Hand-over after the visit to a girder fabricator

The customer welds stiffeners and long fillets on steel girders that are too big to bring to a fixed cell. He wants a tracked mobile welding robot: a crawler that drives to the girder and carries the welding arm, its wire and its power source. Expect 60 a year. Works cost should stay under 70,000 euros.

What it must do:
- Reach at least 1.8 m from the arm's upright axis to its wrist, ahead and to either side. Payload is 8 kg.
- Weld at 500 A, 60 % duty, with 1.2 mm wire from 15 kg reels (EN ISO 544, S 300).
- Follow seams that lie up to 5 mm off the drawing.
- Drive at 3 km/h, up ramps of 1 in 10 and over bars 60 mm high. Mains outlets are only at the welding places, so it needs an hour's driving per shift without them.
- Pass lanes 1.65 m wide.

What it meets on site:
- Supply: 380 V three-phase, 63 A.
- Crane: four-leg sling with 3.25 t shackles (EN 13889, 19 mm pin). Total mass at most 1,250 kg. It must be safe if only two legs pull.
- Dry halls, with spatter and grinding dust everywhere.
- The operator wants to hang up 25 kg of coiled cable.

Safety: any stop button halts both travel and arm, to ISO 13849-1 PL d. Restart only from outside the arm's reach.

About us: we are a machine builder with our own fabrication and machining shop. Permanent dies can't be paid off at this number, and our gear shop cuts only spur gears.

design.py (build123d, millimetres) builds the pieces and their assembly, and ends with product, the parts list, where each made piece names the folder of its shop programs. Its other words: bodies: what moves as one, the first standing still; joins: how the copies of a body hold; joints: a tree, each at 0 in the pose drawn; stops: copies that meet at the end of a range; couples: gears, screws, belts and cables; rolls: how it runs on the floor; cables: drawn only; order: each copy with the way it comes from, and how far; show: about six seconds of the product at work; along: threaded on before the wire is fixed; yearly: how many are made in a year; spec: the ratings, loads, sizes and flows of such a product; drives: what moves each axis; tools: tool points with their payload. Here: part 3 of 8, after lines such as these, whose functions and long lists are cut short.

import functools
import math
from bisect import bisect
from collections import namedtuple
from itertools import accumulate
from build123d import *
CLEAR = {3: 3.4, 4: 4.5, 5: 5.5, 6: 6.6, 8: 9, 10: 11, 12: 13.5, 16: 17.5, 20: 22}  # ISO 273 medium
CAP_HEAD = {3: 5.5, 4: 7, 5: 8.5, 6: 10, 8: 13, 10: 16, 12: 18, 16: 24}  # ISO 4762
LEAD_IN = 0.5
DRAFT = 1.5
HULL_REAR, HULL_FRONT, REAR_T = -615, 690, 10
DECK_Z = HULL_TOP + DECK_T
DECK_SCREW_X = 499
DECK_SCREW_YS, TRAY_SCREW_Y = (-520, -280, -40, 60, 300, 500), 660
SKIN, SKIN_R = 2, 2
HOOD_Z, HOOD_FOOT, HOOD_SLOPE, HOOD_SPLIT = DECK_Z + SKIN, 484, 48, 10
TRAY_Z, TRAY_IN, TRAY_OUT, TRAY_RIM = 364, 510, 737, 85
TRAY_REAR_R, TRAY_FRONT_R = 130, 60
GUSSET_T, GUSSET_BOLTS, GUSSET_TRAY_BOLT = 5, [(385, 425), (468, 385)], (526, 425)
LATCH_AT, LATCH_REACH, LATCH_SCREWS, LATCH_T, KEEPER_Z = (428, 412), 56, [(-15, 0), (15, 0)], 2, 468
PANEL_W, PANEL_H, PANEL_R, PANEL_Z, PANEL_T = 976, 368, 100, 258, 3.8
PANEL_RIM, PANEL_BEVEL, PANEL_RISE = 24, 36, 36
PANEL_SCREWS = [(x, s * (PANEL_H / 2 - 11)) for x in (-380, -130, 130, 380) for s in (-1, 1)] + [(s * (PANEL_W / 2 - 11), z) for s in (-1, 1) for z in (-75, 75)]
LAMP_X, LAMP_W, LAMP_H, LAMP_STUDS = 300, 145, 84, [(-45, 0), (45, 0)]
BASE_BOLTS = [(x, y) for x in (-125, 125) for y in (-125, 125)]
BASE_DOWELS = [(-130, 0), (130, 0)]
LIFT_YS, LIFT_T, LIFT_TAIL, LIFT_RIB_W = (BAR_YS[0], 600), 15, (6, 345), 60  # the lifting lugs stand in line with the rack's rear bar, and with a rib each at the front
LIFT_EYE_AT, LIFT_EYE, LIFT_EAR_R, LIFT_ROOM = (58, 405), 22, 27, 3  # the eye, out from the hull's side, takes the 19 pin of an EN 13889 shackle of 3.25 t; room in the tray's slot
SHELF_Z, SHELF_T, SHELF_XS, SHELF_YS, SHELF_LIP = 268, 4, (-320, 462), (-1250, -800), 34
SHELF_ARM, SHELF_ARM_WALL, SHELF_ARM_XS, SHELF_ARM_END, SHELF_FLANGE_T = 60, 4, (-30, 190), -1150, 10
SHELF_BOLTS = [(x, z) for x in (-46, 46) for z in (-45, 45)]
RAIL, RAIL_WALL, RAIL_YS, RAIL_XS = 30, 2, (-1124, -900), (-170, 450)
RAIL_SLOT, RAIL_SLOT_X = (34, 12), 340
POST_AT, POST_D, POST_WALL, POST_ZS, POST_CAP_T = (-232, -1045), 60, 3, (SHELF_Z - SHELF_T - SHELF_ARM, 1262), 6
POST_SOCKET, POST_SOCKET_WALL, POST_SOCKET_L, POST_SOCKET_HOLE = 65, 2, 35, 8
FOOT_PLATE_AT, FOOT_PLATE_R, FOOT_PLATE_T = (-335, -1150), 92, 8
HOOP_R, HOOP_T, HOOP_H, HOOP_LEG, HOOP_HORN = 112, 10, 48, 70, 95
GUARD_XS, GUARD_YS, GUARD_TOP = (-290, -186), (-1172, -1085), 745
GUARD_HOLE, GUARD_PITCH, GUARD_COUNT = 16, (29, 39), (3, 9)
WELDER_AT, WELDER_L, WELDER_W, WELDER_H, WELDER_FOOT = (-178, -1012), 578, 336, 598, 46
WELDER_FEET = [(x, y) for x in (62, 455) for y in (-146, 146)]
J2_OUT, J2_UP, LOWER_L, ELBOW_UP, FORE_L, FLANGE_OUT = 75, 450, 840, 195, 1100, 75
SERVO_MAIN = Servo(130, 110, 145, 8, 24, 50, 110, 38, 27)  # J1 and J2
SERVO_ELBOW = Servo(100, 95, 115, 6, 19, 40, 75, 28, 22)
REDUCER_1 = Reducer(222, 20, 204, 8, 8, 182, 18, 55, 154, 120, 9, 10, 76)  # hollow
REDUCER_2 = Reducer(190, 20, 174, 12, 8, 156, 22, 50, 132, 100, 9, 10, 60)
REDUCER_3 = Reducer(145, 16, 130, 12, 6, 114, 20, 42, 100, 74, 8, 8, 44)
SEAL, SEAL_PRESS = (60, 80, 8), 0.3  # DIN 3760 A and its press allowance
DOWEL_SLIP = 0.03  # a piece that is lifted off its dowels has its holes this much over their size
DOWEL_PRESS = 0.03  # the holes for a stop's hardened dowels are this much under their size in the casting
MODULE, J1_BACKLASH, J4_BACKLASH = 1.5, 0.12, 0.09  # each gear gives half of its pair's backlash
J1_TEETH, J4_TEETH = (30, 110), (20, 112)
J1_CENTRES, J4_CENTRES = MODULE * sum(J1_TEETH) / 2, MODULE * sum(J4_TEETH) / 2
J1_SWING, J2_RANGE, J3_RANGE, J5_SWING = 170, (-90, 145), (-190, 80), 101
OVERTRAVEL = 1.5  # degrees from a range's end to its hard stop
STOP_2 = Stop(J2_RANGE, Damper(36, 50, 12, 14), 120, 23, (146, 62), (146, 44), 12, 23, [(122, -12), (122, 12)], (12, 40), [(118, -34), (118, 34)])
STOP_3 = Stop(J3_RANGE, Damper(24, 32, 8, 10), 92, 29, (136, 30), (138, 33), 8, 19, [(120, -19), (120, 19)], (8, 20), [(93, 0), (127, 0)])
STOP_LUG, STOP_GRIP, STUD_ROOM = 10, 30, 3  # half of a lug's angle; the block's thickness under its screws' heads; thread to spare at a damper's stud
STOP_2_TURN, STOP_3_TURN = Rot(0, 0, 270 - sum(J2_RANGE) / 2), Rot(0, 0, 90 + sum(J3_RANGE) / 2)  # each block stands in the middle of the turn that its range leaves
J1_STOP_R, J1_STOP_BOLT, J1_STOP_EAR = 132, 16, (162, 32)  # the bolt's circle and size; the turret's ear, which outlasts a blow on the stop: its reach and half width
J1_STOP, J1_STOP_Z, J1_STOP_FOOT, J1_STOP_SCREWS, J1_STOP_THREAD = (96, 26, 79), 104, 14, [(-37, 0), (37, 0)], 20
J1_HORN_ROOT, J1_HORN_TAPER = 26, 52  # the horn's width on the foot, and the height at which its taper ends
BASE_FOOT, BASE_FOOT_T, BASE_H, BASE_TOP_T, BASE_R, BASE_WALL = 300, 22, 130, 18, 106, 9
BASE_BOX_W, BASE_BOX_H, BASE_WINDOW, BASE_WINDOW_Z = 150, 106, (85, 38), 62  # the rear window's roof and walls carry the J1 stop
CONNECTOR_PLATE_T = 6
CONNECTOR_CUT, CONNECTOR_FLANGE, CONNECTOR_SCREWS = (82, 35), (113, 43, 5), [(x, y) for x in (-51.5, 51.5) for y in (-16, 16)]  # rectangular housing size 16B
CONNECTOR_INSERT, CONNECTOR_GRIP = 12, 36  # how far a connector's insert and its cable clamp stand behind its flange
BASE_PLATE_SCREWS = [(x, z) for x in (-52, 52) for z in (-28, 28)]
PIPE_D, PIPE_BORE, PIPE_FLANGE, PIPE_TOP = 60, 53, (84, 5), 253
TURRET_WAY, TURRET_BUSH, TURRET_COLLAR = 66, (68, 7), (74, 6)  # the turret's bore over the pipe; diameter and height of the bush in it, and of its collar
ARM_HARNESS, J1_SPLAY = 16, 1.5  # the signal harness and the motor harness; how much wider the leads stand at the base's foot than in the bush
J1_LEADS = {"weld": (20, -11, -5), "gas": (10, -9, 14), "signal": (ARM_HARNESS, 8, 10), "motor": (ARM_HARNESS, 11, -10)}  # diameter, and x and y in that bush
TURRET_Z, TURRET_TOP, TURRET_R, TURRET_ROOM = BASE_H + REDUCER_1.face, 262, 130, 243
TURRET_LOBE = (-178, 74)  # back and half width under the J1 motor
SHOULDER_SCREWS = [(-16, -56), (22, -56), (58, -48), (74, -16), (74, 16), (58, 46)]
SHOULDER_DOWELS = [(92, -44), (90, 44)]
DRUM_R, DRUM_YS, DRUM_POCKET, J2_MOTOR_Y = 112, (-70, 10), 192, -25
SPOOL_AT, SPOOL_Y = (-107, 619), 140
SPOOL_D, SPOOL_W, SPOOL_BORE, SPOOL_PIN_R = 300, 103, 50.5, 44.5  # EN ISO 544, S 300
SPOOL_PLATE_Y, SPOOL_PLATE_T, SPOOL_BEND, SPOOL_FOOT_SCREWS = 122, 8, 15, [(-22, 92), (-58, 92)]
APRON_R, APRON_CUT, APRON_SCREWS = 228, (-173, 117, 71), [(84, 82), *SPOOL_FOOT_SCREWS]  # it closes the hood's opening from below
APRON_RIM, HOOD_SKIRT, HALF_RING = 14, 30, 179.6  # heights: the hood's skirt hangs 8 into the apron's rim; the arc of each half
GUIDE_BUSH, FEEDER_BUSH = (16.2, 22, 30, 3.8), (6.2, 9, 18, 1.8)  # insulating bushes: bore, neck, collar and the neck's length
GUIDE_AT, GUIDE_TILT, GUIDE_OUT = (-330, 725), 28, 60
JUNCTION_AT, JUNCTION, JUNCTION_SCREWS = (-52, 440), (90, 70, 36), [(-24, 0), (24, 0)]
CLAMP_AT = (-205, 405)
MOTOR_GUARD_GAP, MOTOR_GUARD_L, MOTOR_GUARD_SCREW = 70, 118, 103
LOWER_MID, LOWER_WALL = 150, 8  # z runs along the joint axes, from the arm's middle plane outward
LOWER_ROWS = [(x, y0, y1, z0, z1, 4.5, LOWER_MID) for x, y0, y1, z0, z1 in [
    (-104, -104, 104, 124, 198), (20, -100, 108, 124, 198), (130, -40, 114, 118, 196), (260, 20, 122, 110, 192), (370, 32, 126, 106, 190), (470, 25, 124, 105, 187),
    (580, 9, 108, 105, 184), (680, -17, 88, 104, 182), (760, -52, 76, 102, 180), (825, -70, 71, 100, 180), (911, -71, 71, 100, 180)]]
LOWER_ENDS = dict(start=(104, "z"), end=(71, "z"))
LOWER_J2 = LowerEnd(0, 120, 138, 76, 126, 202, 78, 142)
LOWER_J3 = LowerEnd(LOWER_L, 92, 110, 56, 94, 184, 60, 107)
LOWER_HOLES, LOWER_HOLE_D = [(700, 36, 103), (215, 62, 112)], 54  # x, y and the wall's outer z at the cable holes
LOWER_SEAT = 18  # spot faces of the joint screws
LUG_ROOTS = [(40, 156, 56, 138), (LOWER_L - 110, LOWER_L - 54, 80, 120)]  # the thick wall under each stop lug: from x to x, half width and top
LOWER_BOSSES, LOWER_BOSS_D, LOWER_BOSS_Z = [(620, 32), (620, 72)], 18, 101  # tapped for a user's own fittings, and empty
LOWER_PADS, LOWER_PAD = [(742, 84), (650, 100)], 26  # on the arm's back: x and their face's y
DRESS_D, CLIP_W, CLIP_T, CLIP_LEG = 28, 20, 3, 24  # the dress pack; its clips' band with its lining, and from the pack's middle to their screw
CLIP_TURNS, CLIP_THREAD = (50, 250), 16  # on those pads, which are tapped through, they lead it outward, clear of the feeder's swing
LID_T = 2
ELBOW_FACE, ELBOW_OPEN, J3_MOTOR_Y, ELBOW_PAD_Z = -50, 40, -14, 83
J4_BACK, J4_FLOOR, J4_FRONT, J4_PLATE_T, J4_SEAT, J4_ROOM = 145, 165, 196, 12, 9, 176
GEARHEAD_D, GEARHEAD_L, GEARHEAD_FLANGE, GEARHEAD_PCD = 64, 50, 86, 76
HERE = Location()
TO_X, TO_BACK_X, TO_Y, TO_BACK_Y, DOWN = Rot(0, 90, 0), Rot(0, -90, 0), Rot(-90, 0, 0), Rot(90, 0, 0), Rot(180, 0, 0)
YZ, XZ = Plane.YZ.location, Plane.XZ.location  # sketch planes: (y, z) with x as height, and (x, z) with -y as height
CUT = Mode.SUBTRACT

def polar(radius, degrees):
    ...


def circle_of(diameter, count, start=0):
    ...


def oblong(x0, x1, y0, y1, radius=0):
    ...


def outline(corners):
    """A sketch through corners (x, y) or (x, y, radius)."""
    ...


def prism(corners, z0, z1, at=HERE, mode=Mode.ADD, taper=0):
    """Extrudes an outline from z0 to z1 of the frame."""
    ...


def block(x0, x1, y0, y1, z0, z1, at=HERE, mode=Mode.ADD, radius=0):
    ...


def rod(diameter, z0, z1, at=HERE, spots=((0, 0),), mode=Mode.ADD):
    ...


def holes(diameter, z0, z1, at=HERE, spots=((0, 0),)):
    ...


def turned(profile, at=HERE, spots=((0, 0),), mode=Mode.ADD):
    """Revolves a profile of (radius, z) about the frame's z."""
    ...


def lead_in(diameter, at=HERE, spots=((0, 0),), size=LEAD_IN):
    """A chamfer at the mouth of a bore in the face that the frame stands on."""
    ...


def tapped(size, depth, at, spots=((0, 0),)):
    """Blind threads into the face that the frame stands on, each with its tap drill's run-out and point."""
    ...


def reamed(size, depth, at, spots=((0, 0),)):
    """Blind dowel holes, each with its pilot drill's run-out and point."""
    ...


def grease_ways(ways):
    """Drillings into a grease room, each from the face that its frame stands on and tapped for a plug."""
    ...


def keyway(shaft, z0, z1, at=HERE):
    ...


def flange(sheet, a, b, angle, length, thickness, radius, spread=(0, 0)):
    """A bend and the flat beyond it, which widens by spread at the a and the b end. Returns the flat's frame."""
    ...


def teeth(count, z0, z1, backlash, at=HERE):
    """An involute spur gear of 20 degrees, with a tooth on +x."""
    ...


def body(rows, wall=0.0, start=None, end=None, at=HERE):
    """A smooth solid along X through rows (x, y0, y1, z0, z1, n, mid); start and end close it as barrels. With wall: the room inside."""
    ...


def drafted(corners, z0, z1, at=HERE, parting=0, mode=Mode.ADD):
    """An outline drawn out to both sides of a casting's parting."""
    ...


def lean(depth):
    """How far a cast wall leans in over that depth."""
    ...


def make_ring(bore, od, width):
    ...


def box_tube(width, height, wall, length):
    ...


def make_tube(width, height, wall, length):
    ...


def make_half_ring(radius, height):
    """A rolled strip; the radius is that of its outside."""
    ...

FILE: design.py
def make_tray_floor(side):
    """Floor, inner wall and hanging flange of a fender tray."""
    inner, rear, front, out = TRAY_IN + SKIN + SKIN_R, HULL_REAR + SKIN, HULL_FRONT - SKIN, TRAY_OUT - SKIN
    with BuildPart() as tray:
        floor, wall = Pos(0, 0, TRAY_Z), DECK_Z - TRAY_Z - SKIN - 2 * SKIN_R
        prism([(inner, rear), (out, rear, TRAY_REAR_R), (out, front, TRAY_FRONT_R), (inner, front)], 0, SKIN, floor)
        up = flange(floor, (inner, front), (inner, rear), 90, wall, SKIN, SKIN_R)
        flange(up, (0, wall), (rear - front, wall), -90, TRAY_IN - SKIN_R - HOOD_FOOT - 2, SKIN, SKIN_R)
        holes(CLEAR[6], DECK_Z, HOOD_Z, spots=[(DECK_SCREW_X, y) for y in (*DECK_SCREW_YS, TRAY_SCREW_Y)])
        holes(12, 0, SKIN, floor, [(620, -420), (620, 520)])  # drains
        half, high = LIFT_T / 2 + LIFT_ROOM, LIFT_EAR_R + LIFT_ROOM
        for y in LIFT_YS:
            block(-half, half, -high, high, -1, SKIN + 1, Pos(TRAY_IN, y, LIFT_EYE_AT[1]) * YZ, CUT, LIFT_ROOM)  # slots for the lifting lugs
        if side < 0:
            mirror(about=Plane.YZ, mode=Mode.REPLACE)
    return tray.part


def rim_outline(grow):
    return [(TRAY_IN - 20, HULL_REAR + SKIN - grow), (TRAY_OUT - SKIN + grow, HULL_REAR + SKIN - grow, TRAY_REAR_R + grow), (TRAY_OUT - SKIN + grow, HULL_FRONT - SKIN + grow, TRAY_FRONT_R + grow), (TRAY_IN - 20, HULL_FRONT - SKIN + grow)]


def rim_band(inner, outer, z0, z1, start):
    prism(rim_outline(outer), z0, z1)
    prism(rim_outline(inner), z0, z1, mode=CUT)
    block(TRAY_IN - 30, start, HULL_REAR - 10, HULL_FRONT + 10, z0, z1, mode=CUT)


def make_tray_rim(side):
    with BuildPart() as rim:
        rim_band(0, SKIN, TRAY_Z, TRAY_Z + TRAY_RIM, TRAY_IN)
        holes(CLEAR[8], -HULL_REAR - SKIN, -HULL_REAR, XZ, [GUSSET_TRAY_BOLT])
        if side < 0:
            mirror(about=Plane.YZ, mode=Mode.REPLACE)
    return rim.part


def make_edge_trim(side):
    top = TRAY_Z + TRAY_RIM
    with BuildPart() as trim:
        rim_band(-2, SKIN + 2, top - 8, top + 3, TRAY_IN + 36)
        with BuildPart(mode=CUT):
            rim_band(0.1, SKIN - 0.1, top - 8, top, TRAY_IN)
        if side < 0:
            mirror(about=Plane.YZ, mode=Mode.REPLACE)
    return trim.part


def make_gusset():
    with BuildPart() as gusset:
        prism([(362, 445, 3), (362, 402, 3), (505, 346, 3), (542, 352, 3), (542, 445, 3)], 0, GUSSET_T)
        holes(CLEAR[8], 0, GUSSET_T, spots=[*GUSSET_BOLTS, GUSSET_TRAY_BOLT])
        holes(5, 0, GUSSET_T, Pos(*LATCH_AT), LATCH_SCREWS)
    return gusset.part


def panel_mound(grow, base):
    """The front panel's raised middle, grown by that much."""
    shift = grow * math.tan(math.atan2(PANEL_RISE, PANEL_BEVEL) / 2)
    ring = lambda inset, z: Pos(0, 0, z) * outline(oblong(inset - PANEL_W / 2, PANEL_W / 2 - inset, inset - PANEL_H / 2, PANEL_H / 2 - inset, PANEL_R - inset))
    return Solid.make_loft([ring(PANEL_RIM - shift, base).outer_wire(), ring(PANEL_RIM + PANEL_BEVEL - shift, base + PANEL_RISE).outer_wire()], ruled=True)


def make_front_panel():
    with BuildPart() as panel:
        block(-PANEL_W / 2, PANEL_W / 2, -PANEL_H / 2, PANEL_H / 2, 0, PANEL_T, radius=PANEL_R)
        add(panel_mound(PANEL_T, PANEL_T))
        add(panel_mound(0, 0), mode=CUT)
        for side in (-1, 1):
            block(-LAMP_W / 2 - 1, LAMP_W / 2 + 1, -LAMP_H / 2 - 1, LAMP_H / 2 + 1, 0, 2 * PANEL_RISE, Pos(side * LAMP_X, 0), CUT, 27)
        holes(CLEAR[6], 0, PANEL_T, spots=PANEL_SCREWS)
    return panel.part


def lens_foot(mode=Mode.ADD):
    """The lens's rim, which the lamp's bezel holds."""
    block(-56, 56, -7, 7, PANEL_RISE - 8, PANEL_RISE - 6, mode=mode, radius=3)
    block(-60, 60, -11, 11, PANEL_RISE - 11, PANEL_RISE - 8, mode=mode, radius=3)


def make_lamp():
    with BuildPart() as lamp:
        block(-LAMP_W / 2, LAMP_W / 2, -LAMP_H / 2, LAMP_H / 2, 0, PANEL_RISE + 2, radius=26)
        block(6 - LAMP_W / 2, LAMP_W / 2 - 6, 6 - LAMP_H / 2, LAMP_H / 2 - 6, PANEL_RISE - 6, PANEL_RISE + 2, mode=CUT, radius=20)
        holes(6, 0, 14, spots=LAMP_STUDS)
        lens_foot(CUT)
    return lamp.part


def make_lamp_lens():
    with BuildPart() as lens:
        lens_foot()
        block(-56, 56, -7, 7, PANEL_RISE - 6, PANEL_RISE - 2, radius=3)
        for x in (-34, 0, 34):
            block(x - 7, x + 7, -22, 22, PANEL_RISE - 6, PANEL_RISE - 1, radius=5)
    return lens.part


# ---------------------------------------------------------------- shelf, post and power source
def welder_feet():
    return [(WELDER_AT[0] + x, WELDER_AT[1] + y) for x, y in WELDER_FEET]

def make_shelf():
    (left, right), (rear, front), bend = SHELF_XS, SHELF_YS, 4
    edge, lip = rear + SHELF_T + bend, left + 108
    with BuildPart() as shelf:
        top = Pos(0, 0, SHELF_Z - SHELF_T)
        prism([(left, edge + 32, 8), (lip - 12, edge + 12), (lip, edge), (right, edge), (right, front, 8), (left, front, 8)], 0, SHELF_T, top)
        flange(top, (lip, edge), (right, edge), -90, SHELF_LIP - bend, SHELF_T, bend, (0, -22))
        holes(POST_D + 0.4, 0, SHELF_T, top, [POST_AT])
        holes(CLEAR[8], 0, SHELF_T, top, welder_feet())
    return shelf.part


def make_shelf_arm():
    return make_tube(SHELF_ARM, SHELF_ARM, SHELF_ARM_WALL, HULL_REAR - SHELF_FLANGE_T - SHELF_ARM_END)


RAIL_SIDE = Pos(-RAIL / 2, 0, RAIL_SLOT_X - RAIL_XS[0]) * TO_BACK_X


def rail_slot():
    length, width = RAIL_SLOT
    return oblong(-length / 2, length / 2, -width / 2, width / 2, 5)


def make_rail():
    with BuildPart() as rail:
        box_tube(RAIL, RAIL, RAIL_WALL, RAIL_XS[1] - RAIL_XS[0])
        prism(rail_slot(), 0, -RAIL_WALL, RAIL_SIDE, CUT)
    return rail.part


def make_shelf_flange():
    with BuildPart() as plate:
        block(-62, 62, -62, 62, 0, SHELF_FLANGE_T, radius=8)
        holes(CLEAR[10], 0, SHELF_FLANGE_T, spots=SHELF_BOLTS)
    return plate.part


def make_post():
    return make_ring(POST_D - 2 * POST_WALL, POST_D, POST_ZS[1] - POST_ZS[0])


def make_foot_plate():
    """It closes the post, and its tail ties the post's foot to the nearer shelf arm."""
    with BuildPart() as plate:
        with BuildSketch():
            with BuildLine(mode=Mode.PRIVATE) as rounds:
                CenterArc((FOOT_PLATE_AT[0] - POST_AT[0], FOOT_PLATE_AT[1] - POST_AT[1]), FOOT_PLATE_R, 0, 360)
                CenterArc((0, 0), POST_D / 2 + 10, 0, 360)
            make_hull(rounds.edges())
        extrude(amount=FOOT_PLATE_T)
        block(-10, SHELF_ARM_XS[0] + SHELF_ARM / 2 - 10 - POST_AT[0], -45, 45, 0, FOOT_PLATE_T, radius=5)
        holes(12, 0, FOOT_PLATE_T)  # drains the post
    return plate.part


SOCKET_HOLES = [Rot(0, 0, angle) * Pos(POST_SOCKET / 2, 0, POST_SOCKET_L - 12) * TO_X for angle in (0, 270)]


def make_post_socket():
    with BuildPart() as socket:
        rod(POST_SOCKET, 0, POST_SOCKET_L)
        holes(POST_SOCKET - 2 * POST_SOCKET_WALL, 0, POST_SOCKET_L)
        for mouth in SOCKET_HOLES:
            holes(POST_SOCKET_HOLE, -2 * POST_SOCKET_WALL, 0, mouth)
    return socket.part


def make_post_cap():
    with BuildPart() as cap:
        rod(POST_D + 10, 0, POST_CAP_T)
    return cap.part


def hoop_leg():
    return [(0, 0), (HOOP_LEG, 0), (HOOP_LEG, HOOP_HORN, 6), (HOOP_LEG - 18, HOOP_HORN, 6), (14, HOOP_H), (0, HOOP_H)]


def make_hoop():
    """A rolled strap whose legs end in horns."""
    with BuildPart() as hoop:
        rod(2 * (HOOP_R + HOOP_T), 0, HOOP_H)
        holes(2 * HOOP_R, 0, HOOP_H)
        block(-2 * HOOP_R, 2 * HOOP_R, 0, 2 * HOOP_R, 0, HOOP_H, mode=CUT)
        for side in (-1, 1):
            prism(hoop_leg(), side * HOOP_R, side * (HOOP_R + HOOP_T), YZ)
    return hoop.part


def make_horn_cap():
    wall, low = 2, HOOP_HORN - 10
    with BuildPart() as cap:
        prism([(HOOP_LEG - 29, low), (HOOP_LEG + wall, low), (HOOP_LEG + wall, HOOP_HORN + 4, 7), (HOOP_LEG - 19, HOOP_HORN + 4, 7)], -wall, HOOP_T + wall, YZ)
        prism(hoop_leg(), 0, HOOP_T, YZ, CUT)
    return cap.part


def make_hoop_bar():
    with BuildPart() as bar:
        block(-HOOP_R, HOOP_R, 0, HOOP_H, 0, HOOP_T)
        holes(9, 0, HOOP_T, spots=[(-50, HOOP_H / 2), (50, HOOP_H / 2)])
    return bar.part


def make_guard():
    """The perforated upright beside the post, folded from its left side."""
    (left, right), (rear, front), take = GUARD_XS, GUARD_YS, SKIN + SKIN_R
    low, high = SHELF_Z + take, GUARD_TOP - take
    with BuildPart() as guard:
        side = Pos(left, 0, 0) * YZ
        block(rear + take, front, low, high, 0, SKIN, side)
        face = flange(side, (rear + take, high - 2), (rear + take, low + 2), 90, right - left - take, SKIN, SKIN_R)
        block(low + 2 - high, low + 4 - high, 48, right - left - take, 0, SKIN, face)
        flange(face, (low + 2 - high, right - left - take), (low + 2 - high, 48), 90, 36, SKIN, SKIN_R)
        flange(side, (front, high), (rear + take + 2, high), 90, right - left - take, SKIN, SKIN_R)
        flange(side, (rear + take + 2, low), (front, low), 90, 40, SKIN, SKIN_R)
        with Locations(Pos((left + right) / 2 + 2, rear, 526) * XZ), GridLocations(*GUARD_PITCH, *GUARD_COUNT):
            Cylinder(GUARD_HOLE / 2, 3 * SKIN, mode=CUT)
        holes(CLEAR[6], -rear - SKIN, -rear, XZ, [(left + 24, GUARD_TOP - 28)])
    return guard.part


# The power source stands on z = 0 with its back on x = 0 and its controls towards +x.
CASE_FRONT = [(520, WELDER_FOOT), (522, 392), (484, WELDER_H)]


def make_welder_case():
    half = WELDER_W / 2
    with BuildPart() as case:
        prism([(-half, WELDER_FOOT), (half, WELDER_FOOT), (half, WELDER_H, 16), (-half, WELDER_H, 16)], 0, WELDER_L, YZ)
        prism([*CASE_FRONT, (WELDER_L, WELDER_H), (WELDER_L, WELDER_FOOT)], -half, half, XZ, CUT)
        with Locations(*[(x, side * half, 243) for side in (-1, 1) for x in (352, 432)]), Locations(*[(0, 0, 14 * k - 147) for k in range(22)]):
            Box(62, 16, 6, mode=CUT)  # louvres
        for side in (-1, 1):
            rod(9, side * (half - 1), side * (half + 2), XZ, [(16, 60), (16, 240), (16, 485), (262, 60), (262, 400), (505, 60), (505, 400)])  # screw heads
    return case.part


def make_welder_bezel():
    half = WELDER_W / 2
    with BuildPart() as bezel:
        prism([*CASE_FRONT, (WELDER_L - 14, WELDER_H, 14), (WELDER_L, 400), (WELDER_L - 6, WELDER_FOOT)], -half, half, XZ)
        prism([(-140, 70), (140, 70), (140, 350), (-20, 300), (-140, 322)], WELDER_L - 14, WELDER_L, YZ, CUT)
        block(-140, 140, 415, 565, WELDER_L - 20, WELDER_L, YZ, CUT)
        rod(30, WELDER_L - 16, WELDER_L + 4, YZ, [(-70, 56 + 6), (70, 56 + 6)])  # output terminals
        holes(12, WELDER_L - 24, WELDER_L, YZ, [(s * y, z) for s in (-1, 1) for y, z in ((132, 576), (154, 285))])  # screw wells
        rod(9, WELDER_H - 1, WELDER_H + 3, spots=[(507, -120), (507, 120)])  # screw heads
    return bezel.part


def make_welder_grille():
    face = WELDER_L - 14
    with BuildPart() as grille:
        prism([(-139, 90), (139, 90), (139, 348), (-20, 299), (-139, 321)], face, face + 10, YZ)
        prism([(face + 10, 228), (face + 14, 225), (face + 16, 130), (face + 52, 66), (face + 46, 62), (face + 10, 122)], -139, 139, XZ)  # terminal flap
        with Locations(*[(face + 10, y, z) for y in (-105, -35, 35, 105) for z in (range(240, 300, 13) if y < 60 else range(266, 330, 13))]):
            Box(12, 48, 6, mode=CUT)
    return grille.part


def make_welder_socket():
    with BuildPart() as socket:
        turned([(0, 0), (12, 0), (12, 3), (10, 3), (10, 8), (7, 8), (7, 2), (0, 2)], Pos(WELDER_L - 4, 100, 244) * TO_X)
    return socket.part


def make_welder_keys():
    face = WELDER_L - 20
    with BuildPart() as keys:
        block(-139, 139, 416, 564, face, face + 4, YZ)
        rod(14, face, face + 7, YZ, [(y, z) for y in range(-115, 60, 28) for z in (436, 496)])
        block(-20, 55, 520, 552, face + 2.5, face + 4, YZ, CUT)  # the second display's window
        with Locations(*[(face + 4, y, z) for y, z in ((82, 530), (118, 530), (-115, 466), (-91, 466), (-55, 466))]):
            Box(4, 20, 16)
    return keys.part


def make_welder_display():
    with BuildPart() as display:
        block(-128, -30, 520, 552, WELDER_L - 16, WELDER_L - 14, YZ)
    return display.part


def make_welder_dial():
    with BuildPart() as dial:
        turned([(0, 0), (33, 0), (30, 26, 5), (0, 26)], Pos(WELDER_L - 16, 100, 460) * TO_X)
    return dial.part


def make_welder_foot():
    with BuildPart() as foot:
        block(-38, 38, -17, 17, 0, WELDER_FOOT, radius=6)
        holes(8, 0, 20)
    return foot.part


def make_lifting_eye():
    with BuildPart() as eye:
        rod(22, 0, 6)
        with Locations(Pos(0, 0, 20) * TO_Y):
            Torus(14, 4)
    return eye.part


def make_pendant():
    with BuildPart() as pendant:
        prism([(-190, -98, 30), (-20, -98), (20, -78), (190, -78, 30), (190, 78, 30), (20, 78), (-20, 98), (-190, 98, 30)], 0, 62)
        chamfer(pendant.faces().sort_by(Axis.Z)[0].edges() + pendant.faces().sort_by(Axis.Z)[-1].edges(), 9)
        block(-165, -25, -70, 70, 59, 62, mode=CUT, radius=4)
        block(25, 150, -55, 55, 60, 62, mode=CUT, radius=4)
    return pendant.part


def make_pendant_keys():
    with BuildPart() as keys:
        block(26, 149, -54, 54, 60, 62, radius=4)
        with Locations((87.5, 0, 62)), GridLocations(20, 21, 6, 5):
            Box(15, 16, 3)
    return keys.part


def make_pendant_stop():
    with BuildPart() as button:
        turned([(0, 62), (10, 62), (10, 72), (17, 74), (17, 86, 5), (0, 86)])
    return button.part


def make_plug(diameter, length):
    with BuildPart() as plug:
        turned([(0, 0), (0.3 * diameter, 0), (0.42 * diameter, 0.25 * length), (0.42 * diameter, 0.6 * length), (diameter / 2, 0.6 * length), (diameter / 2, length), (0, length)])
    return plug.part


# ---------------------------------------------------------------- arm: base and turret
BASE_BACK = -BASE_FOOT / 2 + 5  # the rear connector face
BASE_BOXES = [HERE, Rot(0, 0, 180)]  # the signals' connector looks back, and the motors' forward
J1_STOP_AT = Pos(0, -J1_STOP_R, J1_STOP_Z)


def base_outside(stock=0):
    prism(oblong(-BASE_FOOT / 2, BASE_FOOT / 2, -BASE_FOOT / 2, BASE_FOOT / 2, 24), 0, BASE_FOOT_T, taper=DRAFT)
    turned([(0, BASE_FOOT_T), (BASE_R + 12, BASE_FOOT_T), (BASE_R, BASE_FOOT_T + 14), (BASE_R - 6, BASE_H - 4), (BASE_R - 10, BASE_H - 2), (81, BASE_H - 2), (80, BASE_H + stock), (0, BASE_H + stock)])
    for box in BASE_BOXES:
        prism(oblong(-BASE_BOX_W / 2, BASE_BOX_W / 2, BASE_BACK - 4.3, -40, 4), BASE_FOOT_T, BASE_BOX_H, box, taper=DRAFT)


def base_window():
    return oblong(-BASE_WINDOW[0] / 2, BASE_WINDOW[0] / 2, BASE_WINDOW_Z - BASE_WINDOW[1] / 2, BASE_WINDOW_Z + BASE_WINDOW[1] / 2, 10)


def base_room(prints=0, skin=0):
    turned([(0, -prints), (BASE_R - BASE_WALL, -prints), (BASE_R - BASE_WALL, 30), (BASE_R - BASE_WALL - 5, BASE_H - BASE_TOP_T, 8), (0, BASE_H - BASE_TOP_T)])
    for box in BASE_BOXES:
        prism(base_window(), 60, -BASE_BACK - skin, box * XZ)


def j1_stop_seat():
    return oblong(-BASE_BOX_W / 2 - 12, BASE_BOX_W / 2 + 12, -J1_STOP[1], J1_STOP[1] / 2 + 2, 9)


def make_base():
    with BuildPart() as base:
        base_outside()
        with BuildPart(mode=CUT):
            base_room()
        for box in BASE_BOXES:
            block(-BASE_BOX_W, BASE_BOX_W, -BASE_FOOT, BASE_BACK, BASE_FOOT_T, BASE_H, box, CUT)
            tapped(5, 10, box * Pos(0, BASE_BACK, BASE_WINDOW_Z) * XZ, BASE_PLATE_SCREWS)
        holes(PIPE_BORE + 7, BASE_H - BASE_TOP_T, BASE_H)
        holes(PIPE_FLANGE[0], BASE_H - PIPE_FLANGE[1], BASE_H)
        holes(CLEAR[10], BASE_H - BASE_TOP_T, BASE_H, spots=circle_of(REDUCER_1.out_pcd, REDUCER_1.out_count))
        holes(CLEAR[16], 0, BASE_FOOT_T, spots=BASE_BOLTS)
        holes(10, 0, BASE_FOOT_T, spots=BASE_DOWELS)
        prism(j1_stop_seat(), 0, BASE_BOX_H - J1_STOP_Z, J1_STOP_AT, CUT)
        tapped(10, J1_STOP_THREAD, J1_STOP_AT, J1_STOP_SCREWS)
    return base.part


def j1_stop_outline():
    """The horn is as wide as the gap that the stop bolt's head leaves between J1's two ends."""
    half, high = J1_STOP[0] / 2, J1_STOP[2]
    horn = round(J1_STOP_R * math.sin(math.radians(180 - J1_SWING - OVERTRAVEL)) - CAP_HEAD[J1_STOP_BOLT] / 2, 1)
    side = [(half, 0), (half, J1_STOP_FOOT), (J1_HORN_ROOT / 2, J1_STOP_FOOT, 9), (horn, J1_HORN_TAPER, 12), (horn, high)]
    return side + [(-c[0], *c[1:]) for c in side[::-1]]


def make_j1_stop():
    """A crash bends the soft horn along its whole taper, which stops the arm before the screws give; it is changed after a blow."""
    with BuildPart() as stop:
        prism(j1_stop_outline(), -J1_STOP[1] / 2, J1_STOP[1] / 2, XZ)
        holes(CLEAR[10], 0, J1_STOP_FOOT, spots=J1_STOP_SCREWS)
    return stop.part


def damper_seats(stop):
    """In the block's coordinates: each damper looks along its circle at the lug's drafted flank."""
    half, back = (360 - stop.span[1] + stop.span[0]) / 2 - OVERTRAVEL - STOP_LUG, stop.damper.length + lean(stop.damper.d)
    return [Rot(0, 0, s * half) * Pos(stop.radius, -s * back, stop.height) * Rot(-90 * s, 0, 0) for s in (-1, 1)]


def stop_outline(stop):
    side = [(*tuple((damper_seats(stop)[1] * Pos(s * (stop.damper.d / 2 + 2), 0)).position)[:2], 2) for s in (-1, 1)] + [(*stop.corner, 6)]
    return [(x, -y, radius) for x, y, radius in side] + side[::-1]


def stop_top(stop):
    return stop.height + stop.damper.d / 2


def make_stop_block(stop):
    top = stop_top(stop)
    with BuildPart() as piece:
        prism(stop_outline(stop), 0, top)
        holes(CLEAR[stop.screw], 0, top, spots=stop.screws)
        holes(CAP_HEAD[stop.screw] + 2, STOP_GRIP, top, spots=stop.screws)
        reamed(stop.dowel[0] + DOWEL_SLIP, stop.dowel[1] / 2 + 1, DOWN, stop.dowels)
        for seat in damper_seats(stop):
            tapped(stop.damper.stud, stop.damper.reach + STUD_ROOM, seat)
    return piece.part


def stop_pad(stop, seat, stock):
    """It stands on a casting's side, and is faced together with the reducer's seat."""
    (back, half), inner = stop.pad, stop.radius - 50
    prism(oblong(inner, back, -half, half, 14), -4, stock, seat, taper=DRAFT)


def stop_holes(stop, seat):
    tapped(stop.screw, stop.thread, seat, stop.screws)
    reamed(stop.dowel[0] - DOWEL_PRESS, stop.dowel[1] / 2 + 1, seat, stop.dowels)


def make_damper(size):
    """It is crushed to half its length, and changed after a blow; its stud points to -z."""
    r, cap, stud = size.d / 2, size.length - size.d / 6, size.stud / 2
    with BuildPart() as damper:
        turned([(0, -size.reach), (stud - 0.8, -size.reach), (stud, 0.8 - size.reach), (stud, 0), (0.85 * r, 0), (0.85 * r, cap), (r, cap), (r, size.length - 1), (r - 1, size.length), (0, size.length)])
        prism(circle_of(size.d, 6), 0, size.d / 6)
    return damper.part


def make_j2_stop():
    return make_stop_block(STOP_2)


def make_j3_stop():
    return make_stop_block(STOP_3)


def make_connector_plate():
    with BuildPart() as plate:
        block(-61, 61, -37, 37, 0, CONNECTOR_PLATE_T, radius=5)
        holes(CLEAR[5], 0, CONNECTOR_PLATE_T, spots=BASE_PLATE_SCREWS)
        block(-CONNECTOR_CUT[0] / 2, CONNECTOR_CUT[0] / 2, -CONNECTOR_CUT[1] / 2, CONNECTOR_CUT[1] / 2, 0, CONNECTOR_PLATE_T, mode=CUT, radius=3)
        holes(4, 0, CONNECTOR_PLATE_T, spots=CONNECTOR_SCREWS)
    return plate.part


def make_base_connector():
    """Bulkhead housing size 16B with its hood on; the harness leaves the hood's side."""
    length, width, thick = CONNECTOR_FLANGE
    with BuildPart() as socket:
        block(-length / 2, length / 2, -width / 2, width / 2, 0, thick, radius=4)
        block(-46.75, 46.75, -width / 2, width / 2, thick, 88, radius=5)
        block(-39, 39, -17, 17, -CONNECTOR_INSERT, 0, radius=3)  # insert
        prism([(-35, -CONNECTOR_INSERT), (-14, -CONNECTOR_GRIP), (14, -CONNECTOR_GRIP), (35, -CONNECTOR_INSERT)], -12, 12, XZ)  # cable clamp
        holes(ARM_HARNESS, -CONNECTOR_GRIP, -CONNECTOR_INSERT)
        rod(32, 0, 70, YZ, [(0, 66)])  # gland
        holes(CLEAR[4], 0, thick, spots=CONNECTOR_SCREWS)
    return socket.part


def pipe_profile():
    (flange_d, thick), top, pilot = PIPE_FLANGE, PIPE_TOP - BASE_H, REDUCER_1.pilot / 2 - 0.02
    return [(PIPE_D / 2 - 1, top), (PIPE_D / 2, top - 3), (PIPE_D / 2, 5), (pilot - LEAD_IN, 5), (pilot, 5 - LEAD_IN), (pilot, 0), (flange_d / 2 - 0.07, 0), (flange_d / 2 - 0.07, -thick)]


def make_cable_pipe():
    """Its flange is clamped under the J1 reducer, which it also centres."""
    thick, bore, top = PIPE_FLANGE[1], PIPE_BORE / 2, PIPE_TOP - BASE_H
    with BuildPart() as pipe:
        turned([*pipe_profile(), (bore + 1, -thick), (bore, 1 - thick), (bore, top - 1), (bore + 1, top)])
    return pipe.part


def make_turret_bush():
    """The turret's bore squeezes it onto the four leads, so that they turn with the turret here; its collar lies on z = 0."""
    (d, depth), (collar, height) = TURRET_BUSH, TURRET_COLLAR
    with BuildPart() as bush:
        turned([(0, -depth), (d / 2 - 1.5, -depth), (d / 2, 1.5 - depth), (d / 2, 0), (collar / 2, 0), (collar / 2, height, 2), (0, height)])
        for bore, x, y in J1_LEADS.values():
            holes(bore, -depth, height, spots=[(x, y)])
    return bush.part


J2_AXIS = Pos(J2_OUT, 0, J2_UP) * XZ  # z runs to the right, out of the turret
J1_PINION_ROOM = (56, 52)
J1_MOTOR = Pos(-J1_CENTRES, 0, TURRET_TOP) * Rot(0, 180, 0)
# a way to fill and a way to vent each grease room, with their depths
J1_GREASE = [(Pos(x, y, TURRET_TOP), TURRET_TOP - TURRET_ROOM) for x, y in ((15, 65), (-5, -78))]
J2_GREASE = [(J2_AXIS * Rot(0, 0, angle) * Pos(DRUM_R - 1, 0, 36) * TO_X, DRUM_R - 1 - SERVO_MAIN.spigot / 2) for angle in (0, 90)]


def turret_outside(stock=0):
    (back, half), grow = TURRET_LOBE, lean(stock)
    with BuildSketch(mode=Mode.PRIVATE) as sketch:
        Circle(TURRET_R + grow)
        with Locations((back / 2, 0)):
            RectangleRounded(2 * grow - back, 2 * (half + grow), 14 + grow)
        with Locations((J1_STOP_EAR[0] / 2, 0)):
            RectangleRounded(J1_STOP_EAR[0] + 2 * grow, 2 * (J1_STOP_EAR[1] + grow), 10 + grow)
        for side, blend in ((-1, 20), (1, 8)):
            fillet([v for v in sketch.vertices() if abs(math.hypot(v.X, v.Y) - TURRET_R - grow) < 0.01 and side * v.X > 0], blend - grow)
    extrude(Pos(0, 0, TURRET_TOP + stock) * DOWN * sketch.face(), amount=TURRET_TOP - TURRET_Z + 2 * stock, taper=DRAFT)


def apron_screws():
    return [(x, s * y) for s in (-1, 1) for x, y in APRON_SCREWS]


def make_apron():
    """One half of the disc that turns with the turret under the hood's opening, and keeps spatter out of the hull."""
    back, front, half = APRON_CUT
    with BuildPart() as apron:
        rod(2 * APRON_R, 0, SKIN)
        block(-APRON_R, APRON_R, -APRON_R, 0.2, 0, SKIN, mode=CUT)
        block(back, front, -half, half, 0, SKIN, mode=CUT, radius=6)
        block(-12, 2, 0, half + 14, 0, SKIN, mode=CUT, radius=4)  # at a grease plug
        holes(CLEAR[8], 0, SKIN, spots=APRON_SCREWS)
    return apron.part


def make_apron_rim():
    """It keeps on the apron what lands there, and is low enough for the lower arm at the end of J2's range."""
    return make_half_ring(APRON_R, APRON_RIM)


def make_turret():
    """The turning plate over J1: it houses the centre gear and carries the J1 motor and the shoulder."""
    with BuildPart() as turret:
        turret_outside()
        holes(REDUCER_1.spigot - 6, TURRET_Z, TURRET_ROOM)
        holes(REDUCER_1.spigot, TURRET_Z, TURRET_Z + REDUCER_1.seat + 2)
        tapped(8, 17, Pos(0, 0, TURRET_Z) * DOWN, circle_of(REDUCER_1.pcd, REDUCER_1.count, 22.5))
        holes(TURRET_WAY, TURRET_ROOM, TURRET_TOP)
        holes(SEAL[1], TURRET_ROOM, TURRET_ROOM + SEAL[2])
        holes(SERVO_MAIN.spigot, 0, 4, J1_MOTOR)
        holes(J1_PINION_ROOM[0], 0, J1_PINION_ROOM[1], J1_MOTOR)
        tapped(8, 13, J1_MOTOR * DOWN, circle_of(SERVO_MAIN.pcd, 4, 45))
        tapped(8, 14, Pos(0, 0, TURRET_TOP), apron_screws())
        tapped(J1_STOP_BOLT, 34, Pos(J1_STOP_R, 0, TURRET_Z) * DOWN)
        lead_in(REDUCER_1.spigot, Pos(0, 0, TURRET_Z) * DOWN, size=1)
        lead_in(SEAL[1], Pos(0, 0, TURRET_ROOM) * DOWN, size=1)
        lead_in(SERVO_MAIN.spigot, J1_MOTOR * DOWN)
        holes(CLEAR[10], TURRET_ROOM, TURRET_TOP, spots=SHOULDER_SCREWS)
        reamed(10, 16, Pos(0, 0, TURRET_TOP), SHOULDER_DOWELS)
        grease_ways(J1_GREASE)
    return turret.part


ARCH = (100, 298, 330)  # front, floor and roof of the harness's arch
STOP_2_SEAT = J2_AXIS * Pos(0, 0, -DRUM_YS[0]) * STOP_2_TURN


def shoulder_outside(stock=0):
    right, left, foot = -DRUM_YS[0], -DRUM_YS[1], TURRET_TOP - 6
    turned([(0, left), (DRUM_R - lean(left), left), (DRUM_R, 0), (DRUM_R - lean(right + stock), right + stock), (0, right + stock)], J2_AXIS)
    drafted([(-33, foot), (110, foot), (122, 300, 60), (176, 410), (J2_OUT, J2_UP), (-28, 415)], left + 2, right - 1, XZ)
    prism([(42, foot), (110, foot), (120, ARCH[1], 8), (42, ARCH[1], 6)], 0, -62, XZ, taper=DRAFT)
    stop_pad(STOP_2, STOP_2_SEAT, stock)
    if not stock:
        block(-50, 130, -80, 80, foot - 1, TURRET_TOP, mode=CUT)


def shoulder_rooms(prints=0):
    """The harness's arch over J1, and the J2 motor's pocket."""
    (front, floor, roof), back, low = ARCH, -50 - prints, TURRET_TOP - 8 - prints
    prism([(back, low), (41, low), (41, floor, 6), (front, floor, 10), (front, roof, 10), (back, roof)], -30 - prints, 40, XZ)
    rod(DRUM_POCKET, -DRUM_YS[1] - prints, -J2_MOTOR_Y - 2, J2_AXIS)
    rod(SERVO_MAIN.spigot - 6, 0, -DRUM_YS[0] + prints, J2_AXIS)


J2_SEAT = oblong(-67, 67, -67, 67, 9)
DRUM_FIXTURE = circle_of(REDUCER_2.pcd, 4, 15)  # these of the reducer's screw holes go through, for a fixture's bolts


def make_shoulder():
    with BuildPart() as shoulder:
        shoulder_outside()
        with BuildPart(mode=CUT):
            shoulder_rooms()
        foot = Pos(0, 0, TURRET_TOP) * DOWN
        tapped(10, 23, foot, [(x, -y) for x, y in SHOULDER_SCREWS])
        reamed(10 + DOWEL_SLIP, 17, foot, [(x, -y) for x, y in SHOULDER_DOWELS])
        holes(REDUCER_2.spigot, -DRUM_YS[0] - REDUCER_2.seat - 2, -DRUM_YS[0], J2_AXIS)
        holes(SERVO_MAIN.spigot, 0, -DRUM_YS[0], J2_AXIS)
        prism(J2_SEAT, 0, -J2_MOTOR_Y, J2_AXIS, CUT)
        holes(6.8, 0, -DRUM_YS[0], J2_AXIS, DRUM_FIXTURE)
        tapped(8, 17, J2_AXIS * Pos(0, 0, -DRUM_YS[0]), circle_of(REDUCER_2.pcd, REDUCER_2.count, 15))
        tapped(8, 14, J2_AXIS * Pos(0, 0, -J2_MOTOR_Y) * DOWN, circle_of(SERVO_MAIN.pcd, 4, 45))
        tapped(5, 10, J2_AXIS * Pos(0, 0, -DRUM_YS[1]) * DOWN, [(MOTOR_GUARD_SCREW, 0), (0, -MOTOR_GUARD_SCREW)])
        lead_in(REDUCER_2.spigot, J2_AXIS * Pos(0, 0, -DRUM_YS[0]), size=1)
        lead_in(SERVO_MAIN.spigot, J2_AXIS * Pos(0, 0, -J2_MOTOR_Y) * DOWN)
        stop_holes(STOP_2, STOP_2_SEAT)
        grease_ways(J2_GREASE)
    return shoulder.part


J1_PINION, J1_HUB, J1_SET_SCREW = (8, 28, 48), 38, Pos(0, 0, 17) * TO_BACK_X


def make_j1_pinion():
    """In its motor's coordinates."""
    with BuildPart() as pinion:
        start, shoulder, end = J1_PINION
        teeth(J1_TEETH[0], shoulder, end, J1_BACKLASH)
        rod(J1_HUB, start, shoulder)
        holes(SERVO_MAIN.shaft, start, end)
        keyway(SERVO_MAIN.shaft, start, end)
        holes(6, 0, J1_HUB, J1_SET_SCREW)
    return pinion.part


def make_motor_guard():
    """About the J2 axis, on the turret's left face: x forward, y down, z out along the motor."""
    gap, bend, half = MOTOR_GUARD_GAP, 24, 44
    with BuildPart() as guard:
        front = Pos(gap, 0, 0) * YZ
        block(bend - gap, gap - 6, SKIN + SKIN_R, MOTOR_GUARD_L, 0, SKIN, front)
        top = flange(front, (bend - gap, MOTOR_GUARD_L), (bend - gap, SKIN + SKIN_R), -90, 2 * gap - bend - 6, SKIN, bend)
        flange(front, (-half + 10, SKIN + SKIN_R), (half - 10, SKIN + SKIN_R), 90, 38, SKIN, SKIN_R)
        edge = SKIN + SKIN_R - MOTOR_GUARD_L
        flange(top, (edge, gap - bend + half - 10), (edge, gap - bend - half + 10), 90, 38, SKIN, SKIN_R)
        holes(CLEAR[5], 0, SKIN, spots=[(MOTOR_GUARD_SCREW, 0), (0, -MOTOR_GUARD_SCREW)])
    return guard.part


GUIDE = Pos(GUIDE_AT[0], 0, GUIDE_AT[1]) * Rot(0, GUIDE_TILT, 0)  # -x is the way in which the wire leaves


def make_spool_bracket():
    """In the turret's coordinates: an upright with a foot, a clamp arm and the conduit's guide arm."""
    bend, (x, z), (gx, gz) = SPOOL_BEND, SPOOL_AT, GUIDE_AT
    low, across = TURRET_TOP + SKIN + SPOOL_PLATE_T + bend, polar(36, 90 - GUIDE_TILT)
    upper, lower = (gx + across[0], gz + across[1]), (gx - across[0], gz - across[1])
    with BuildPart() as bracket:
        plate = Pos(0, SPOOL_PLATE_Y + SPOOL_PLATE_T, 0) * XZ
        prism([(-82, low), (0, low), (0, 500, 30), (x + 50, z + 25, 30), upper, lower, (x - 45, z - 20, 10), (-112, 432, 10), (-240, 432, 8), (-240, 378, 8), (-112, 378, 10), (-112, 330, 10), (-82, low + 24)], 0, SPOOL_PLATE_T, plate)
        flange(plate, (-82, low), (0, low), 90, SPOOL_PLATE_Y - bend - 77, SPOOL_PLATE_T, bend)
        tab = flange(plate, upper, lower, -90, GUIDE_OUT + 20 - bend, SPOOL_PLATE_T, bend)
        holes(GUIDE_BUSH[1] + 0.2, 0, SPOOL_PLATE_T, tab, [(-36, GUIDE_OUT - bend)])
        holes(CLEAR[8], 0, SPOOL_PLATE_T, Pos(0, 0, TURRET_TOP + SKIN), SPOOL_FOOT_SCREWS)
        holes(CLEAR[16], 0, SPOOL_PLATE_T, plate, [SPOOL_AT])
        holes(CLEAR[6], 0, SPOOL_PLATE_T, plate, [(cx + u, cz + v) for cx, cz in (JUNCTION_AT, CLAMP_AT) for u, v in JUNCTION_SCREWS])
    return bracket.part


def make_junction_block(width, height, depth):
    """A sealed plug-in junction of the harness, screwed on from behind."""
    with BuildPart() as box:
        block(-width / 2, width / 2, -height / 2, height / 2, 0, depth, radius=6)
        holes(6, 0, 14, spots=JUNCTION_SCREWS)
    return box.part


def make_conduit_coupling():
    """Its flared mouth takes the wire from the full or the empty spool."""
    with BuildPart() as coupling:
        turned([(2, -12), (7, -SPOOL_PLATE_T - 14), (8, -SPOOL_PLATE_T - 14), (8, 0), (13, 0), (13, 22), (9, 34), (2, 34)])
    return coupling.part


def make_spool_stem():
    """z = 0 is the bracket's outer face."""
    with BuildPart() as stem:
        turned([(0, -SPOOL_PLATE_T - 24), (8, -SPOOL_PLATE_T - 24), (8, 0), (24, 0), (24, 5), (12, 5), (12, 84), (17, 84), (17, 90), (0, 90)])
    return stem.part


def make_spool_hub():
    near = SPOOL_Y - SPOOL_PLATE_Y - SPOOL_PLATE_T
    with BuildPart() as hub:
        turned([(12.1, 5), (55, 5), (55, near), (25, near), (25, near + SPOOL_W), (20, near + SPOOL_W), (20, 84), (12.1, 84)])
        rod(9.6, near, near + 12, spots=[(SPOOL_PIN_R, 0)])  # drive pin
    return hub.part


def make_spool_nut():
    top = SPOOL_Y - SPOOL_PLATE_Y - SPOOL_PLATE_T + SPOOL_W
    with BuildPart() as nut:
        prism([(*polar(31 if k % 2 else 27, 15 * k), 2) for k in range(24)], top, top + 12)
        rod(40, top - 6, top)
    return nut.part


def make_spool():
    """EN ISO 544 reel S 300."""
    r, w, bore = SPOOL_D / 2, SPOOL_W, SPOOL_BORE / 2
    with BuildPart() as spool:
        turned([(bore, 0), (r, 0), (r, 6), (86, 6), (86, w - 8), (r, w - 8), (r, w), (r - 5, w), (r - 5, w - 4), (80, w - 4), (80, w), (74, w), (74, 40), (33, 40), (33, w), (bore, w)])
        with Locations((0, 0, w - 2)), PolarLocations((r + 76) / 2, 24):
            Box(r - 80, 3, 4)
        with Locations((0, 0, 62)), PolarLocations(53.5, 6, 30):
            Box(44, 5, 46)
        holes(10, 0, 14, spots=[(SPOOL_PIN_R, 0)])
    return spool.part

def make_wire_coil():
    with BuildPart() as coil:
        turned([(86, 6), (138, 6), (138, SPOOL_W - 8), (86, SPOOL_W - 8)])
    return coil.part


# ---------------------------------------------------------------- arm: lower arm
# each lug's frame lies on its joint's axis, at the height of the lug's tip
LOWER_STOPS = [(Pos(end.x, 0, seat + stop.height - stop.damper.d / 2 - 1) * Rot(0, 0, turn), stop) for end, stop, seat, turn in ((LOWER_J2, STOP_2, -DRUM_YS[0], 0), (LOWER_J3, STOP_3, -ELBOW_FACE, 180))]
LOWER_CLIPS = [Pos(x, y, LOWER_MID) * TO_Y * Rot(0, 0, turn) for (x, y), turn in zip(LOWER_PADS, CLIP_TURNS)]
CLIP_LOOP = Pos(-CLIP_LEG, 0, DRESS_D / 2 + CLIP_T + 1) * XZ
LOWER_GREASE = [(Pos(end.x, 0, end.web), end.web - end.face + 4) for end in (LOWER_J2, LOWER_J3)]  # the reducers' grease outlets


def lower_boss(diameter, face, spots):
    """It stands on the arm's inner wall."""
    root = LOWER_MID - 18
    turned([(0, face), (diameter / 2, face), (diameter / 2 + lean(root - face), root), (0, root)], spots=spots)


def lug_outline(stop):
    inner, outer = (stop.radius + s * (stop.damper.d / 2 + 2) for s in (-1, 1))
    return [(*polar(radius, angle), 3) for radius, angle in ((inner, -STOP_LUG), (outer, -STOP_LUG), (outer, STOP_LUG), (inner, STOP_LUG))]


def lower_outside(stock=0):
    add(body(LOWER_ROWS, **LOWER_ENDS))
    for end in (LOWER_J2, LOWER_J3):
        turned([(0, end.face - stock), (end.pad - lean(stock), end.face - stock), (end.pad + lean(LOWER_MID - end.face), LOWER_MID), (0, LOWER_MID)], Pos(end.x, 0))
        turned([(0, LOWER_MID), (end.cover + lean(end.top - LOWER_MID), LOWER_MID), (end.cover, end.top), (0, end.top)], Pos(end.x, 0))
    for tip, stop in LOWER_STOPS:
        prism(lug_outline(stop), 0, LOWER_MID - tip.position.Z, tip, taper=-DRAFT)
    lower_boss(LOWER_BOSS_D, LOWER_BOSS_Z, LOWER_BOSSES)
    for x, y in LOWER_PADS:
        drafted(oblong(x - LOWER_PAD / 2, x + LOWER_PAD / 2, y - 14, y, 3), LOWER_MID - LOWER_PAD / 2, LOWER_MID + LOWER_PAD / 2, parting=LOWER_MID)


def lower_room(prints=0):
    add(body(LOWER_ROWS, LOWER_WALL, **LOWER_ENDS))
    for end in (LOWER_J2, LOWER_J3):
        holes(2 * end.pad + 6, 0, end.web, Pos(end.x, 0))
        holes(2 * end.cover + 6, end.top - 18, end.top + 20, Pos(end.x, 0))
        rod(end.opening, end.web, end.top + prints, Pos(end.x, 0))
    for first, last, half, top in LUG_ROOTS:
        block(first, last, -half, half, 0, top, mode=CUT, radius=12)
    for x, y, _ in LOWER_HOLES:
        rod(LOWER_HOLE_D, 100 - prints, LOWER_MID - 10, Pos(x, y))


def make_lower_arm():
    with BuildPart() as arm:
        lower_outside()
        with BuildPart(mode=CUT):
            lower_room()
        for end, reducer in ((LOWER_J2, REDUCER_2), (LOWER_J3, REDUCER_3)):
            at, pilot = Pos(end.x, 0), reducer.pilot / 2 - 0.02
            turned([(0, end.face - 4), (pilot - LEAD_IN, end.face - 4), (pilot, end.face - 4 + LEAD_IN), (pilot, end.face), (0, end.face)], at)
            bolts = circle_of(reducer.out_pcd, reducer.out_count)
            holes(CLEAR[reducer.out_screw], end.face, end.web, at, bolts)
            holes(LOWER_SEAT, end.web - 2, end.web + 1, at, bolts)
            tapped(5, 10, at * Pos(0, 0, end.top), circle_of(end.pcd, 4, 45))
        for mouth in LOWER_CLIPS:
            holes(6, -CLIP_THREAD, 0, mouth)
        grease_ways(LOWER_GREASE)
        holes(6, LOWER_BOSS_Z, LOWER_BOSS_Z + 18, spots=LOWER_BOSSES)
    return arm.part


def make_arm_lid(end):
    with BuildPart() as lid:
        rod(2 * end.cover, 0, LID_T)
        holes(CLEAR[5], 0, LID_T, spots=circle_of(end.pcd, 4, 45))
    return lid.part


def make_dress_clip():
    """A P-clip, drawn closed and in one with its lining; its screw stands on the origin, and the pack runs along y."""
    end = CLIP_W / 2
    with BuildPart() as clip:
        rod(DRESS_D + 2 * CLIP_T, -end, end, CLIP_LOOP)
        prism([(-CLIP_LEG, -end), (end, -end, 8), (end, end, 8), (-CLIP_LEG, end)], 0, CLIP_T)
        holes(DRESS_D, -end, end, CLIP_LOOP)
        holes(CLEAR[6], 0, CLIP_T)
    return clip.part


# ---------------------------------------------------------------- arm: elbow
J4_AXIS = Pos(0, 0, ELBOW_UP) * YZ  # (y, z) about the forearm's axis, with x as height
HARNESS_ENTRY, HARNESS_D, HARNESS_L = Pos(70, 4, -22) * Rot(0, 135, 0), 25, 42
PINION_AT = (0, -J4_CENTRES)
STOP_3_SEAT = XZ * Pos(0, 0, -ELBOW_FACE) * STOP_3_TURN
ELBOW_JUNCTION_AT, ELBOW_JUNCTION_SIZE, ELBOW_PLUG, ELBOW_PLUG_PITCH = (92, 28), (74, 46, 22), (19, 32), 24
ELBOW_PLUGS = {"J3": (0, 0.5), "J4": (-1, -0.5), "J5": (0, -0.5), "J6": (1, -0.5), "camera": (1, 0.5)}  # in pitches from its middle, forward and down
ELBOW_JUNCTION_HOLES = [(s * ELBOW_PLUG_PITCH / 2, 0) for s in (-1, 1)]  # between the plugs
ELBOW_JUNCTION_SCREWS = [(ELBOW_JUNCTION_AT[0] + x, ELBOW_JUNCTION_AT[1]) for x, _ in ELBOW_JUNCTION_HOLES]
J3_POCKET = [(132, 54, 8), (132, 2, 8), (104, 2, 8), (40, -72, 60), (-72, -72, 70), (-72, 54, 36)]
J3_SEAT = oblong(-52, 52, -52, 52, 7)
J4_TROUGH = oblong(-28, J4_BACK + 3, 62, 145)
J3_GREASE = [(XZ * Rot(0, 0, angle) * Pos(85.4, 0, 21) * TO_X, 38) for angle in (180, 270)]
J4_GREASE = [(J4_AXIS * Rot(0, 0, angle) * Pos(97, 0, J4_FRONT - 14) * TO_X, 97 - J4_ROOM / 2) for angle in (0, 180)]


def elbow_outside(stock=0):
    front = J4_FRONT + stock
    crest = [(0, 132), (14, 130, 4), (50, 96, 6), (97, 49, 10), (97, -41, 10), (58, -84, 6), (54, -149, 8), (0, -151)]
    prism(crest + [(-c[0], *c[1:]) for c in crest[-2:0:-1]], J4_BACK - 5, front + 5, J4_AXIS)
    plan = [(J4_BACK + lean(110), 110), (J4_BACK, 0), (J4_BACK + lean(110), -110)]
    prism(plan + ([(front, -110), (front + lean(110), 0), (front, 110)] if stock else [(front, -110), (front, 110)]), 0, 2 * ELBOW_UP, mode=Mode.INTERSECT)
    pad = ELBOW_PAD_Z + 3
    drafted([(J4_FRONT - 12, 48), (50, -86, 80), (-86, -86, 84), (-86, pad, 6), (-30, pad), (J4_BACK + 8, 140), (J4_FRONT - 12, 140)], -ELBOW_OPEN, -ELBOW_FACE - 3, XZ)
    turned([(0, 0), (78, 0), (76, -ELBOW_FACE + stock), (0, -ELBOW_FACE + stock)], XZ)
    stop_pad(STOP_3, STOP_3_SEAT, stock)


def elbow_rooms(prints=0):
    """The J3 motor's pocket, the J4 motor's trough, and the gear room."""
    prism(J3_POCKET, -ELBOW_OPEN, -J3_MOTOR_Y - 2, XZ)
    prism(J4_TROUGH, -ELBOW_OPEN, 34, XZ)
    rod(SERVO_ELBOW.spigot - 6, 0, -ELBOW_FACE + prints, XZ)
    rod(J4_ROOM, J4_FLOOR + 2, J4_FRONT + prints, J4_AXIS)
    rod(GEARHEAD_FLANGE + 4, J4_FLOOR + 2, J4_FRONT + prints, J4_AXIS, [PINION_AT])
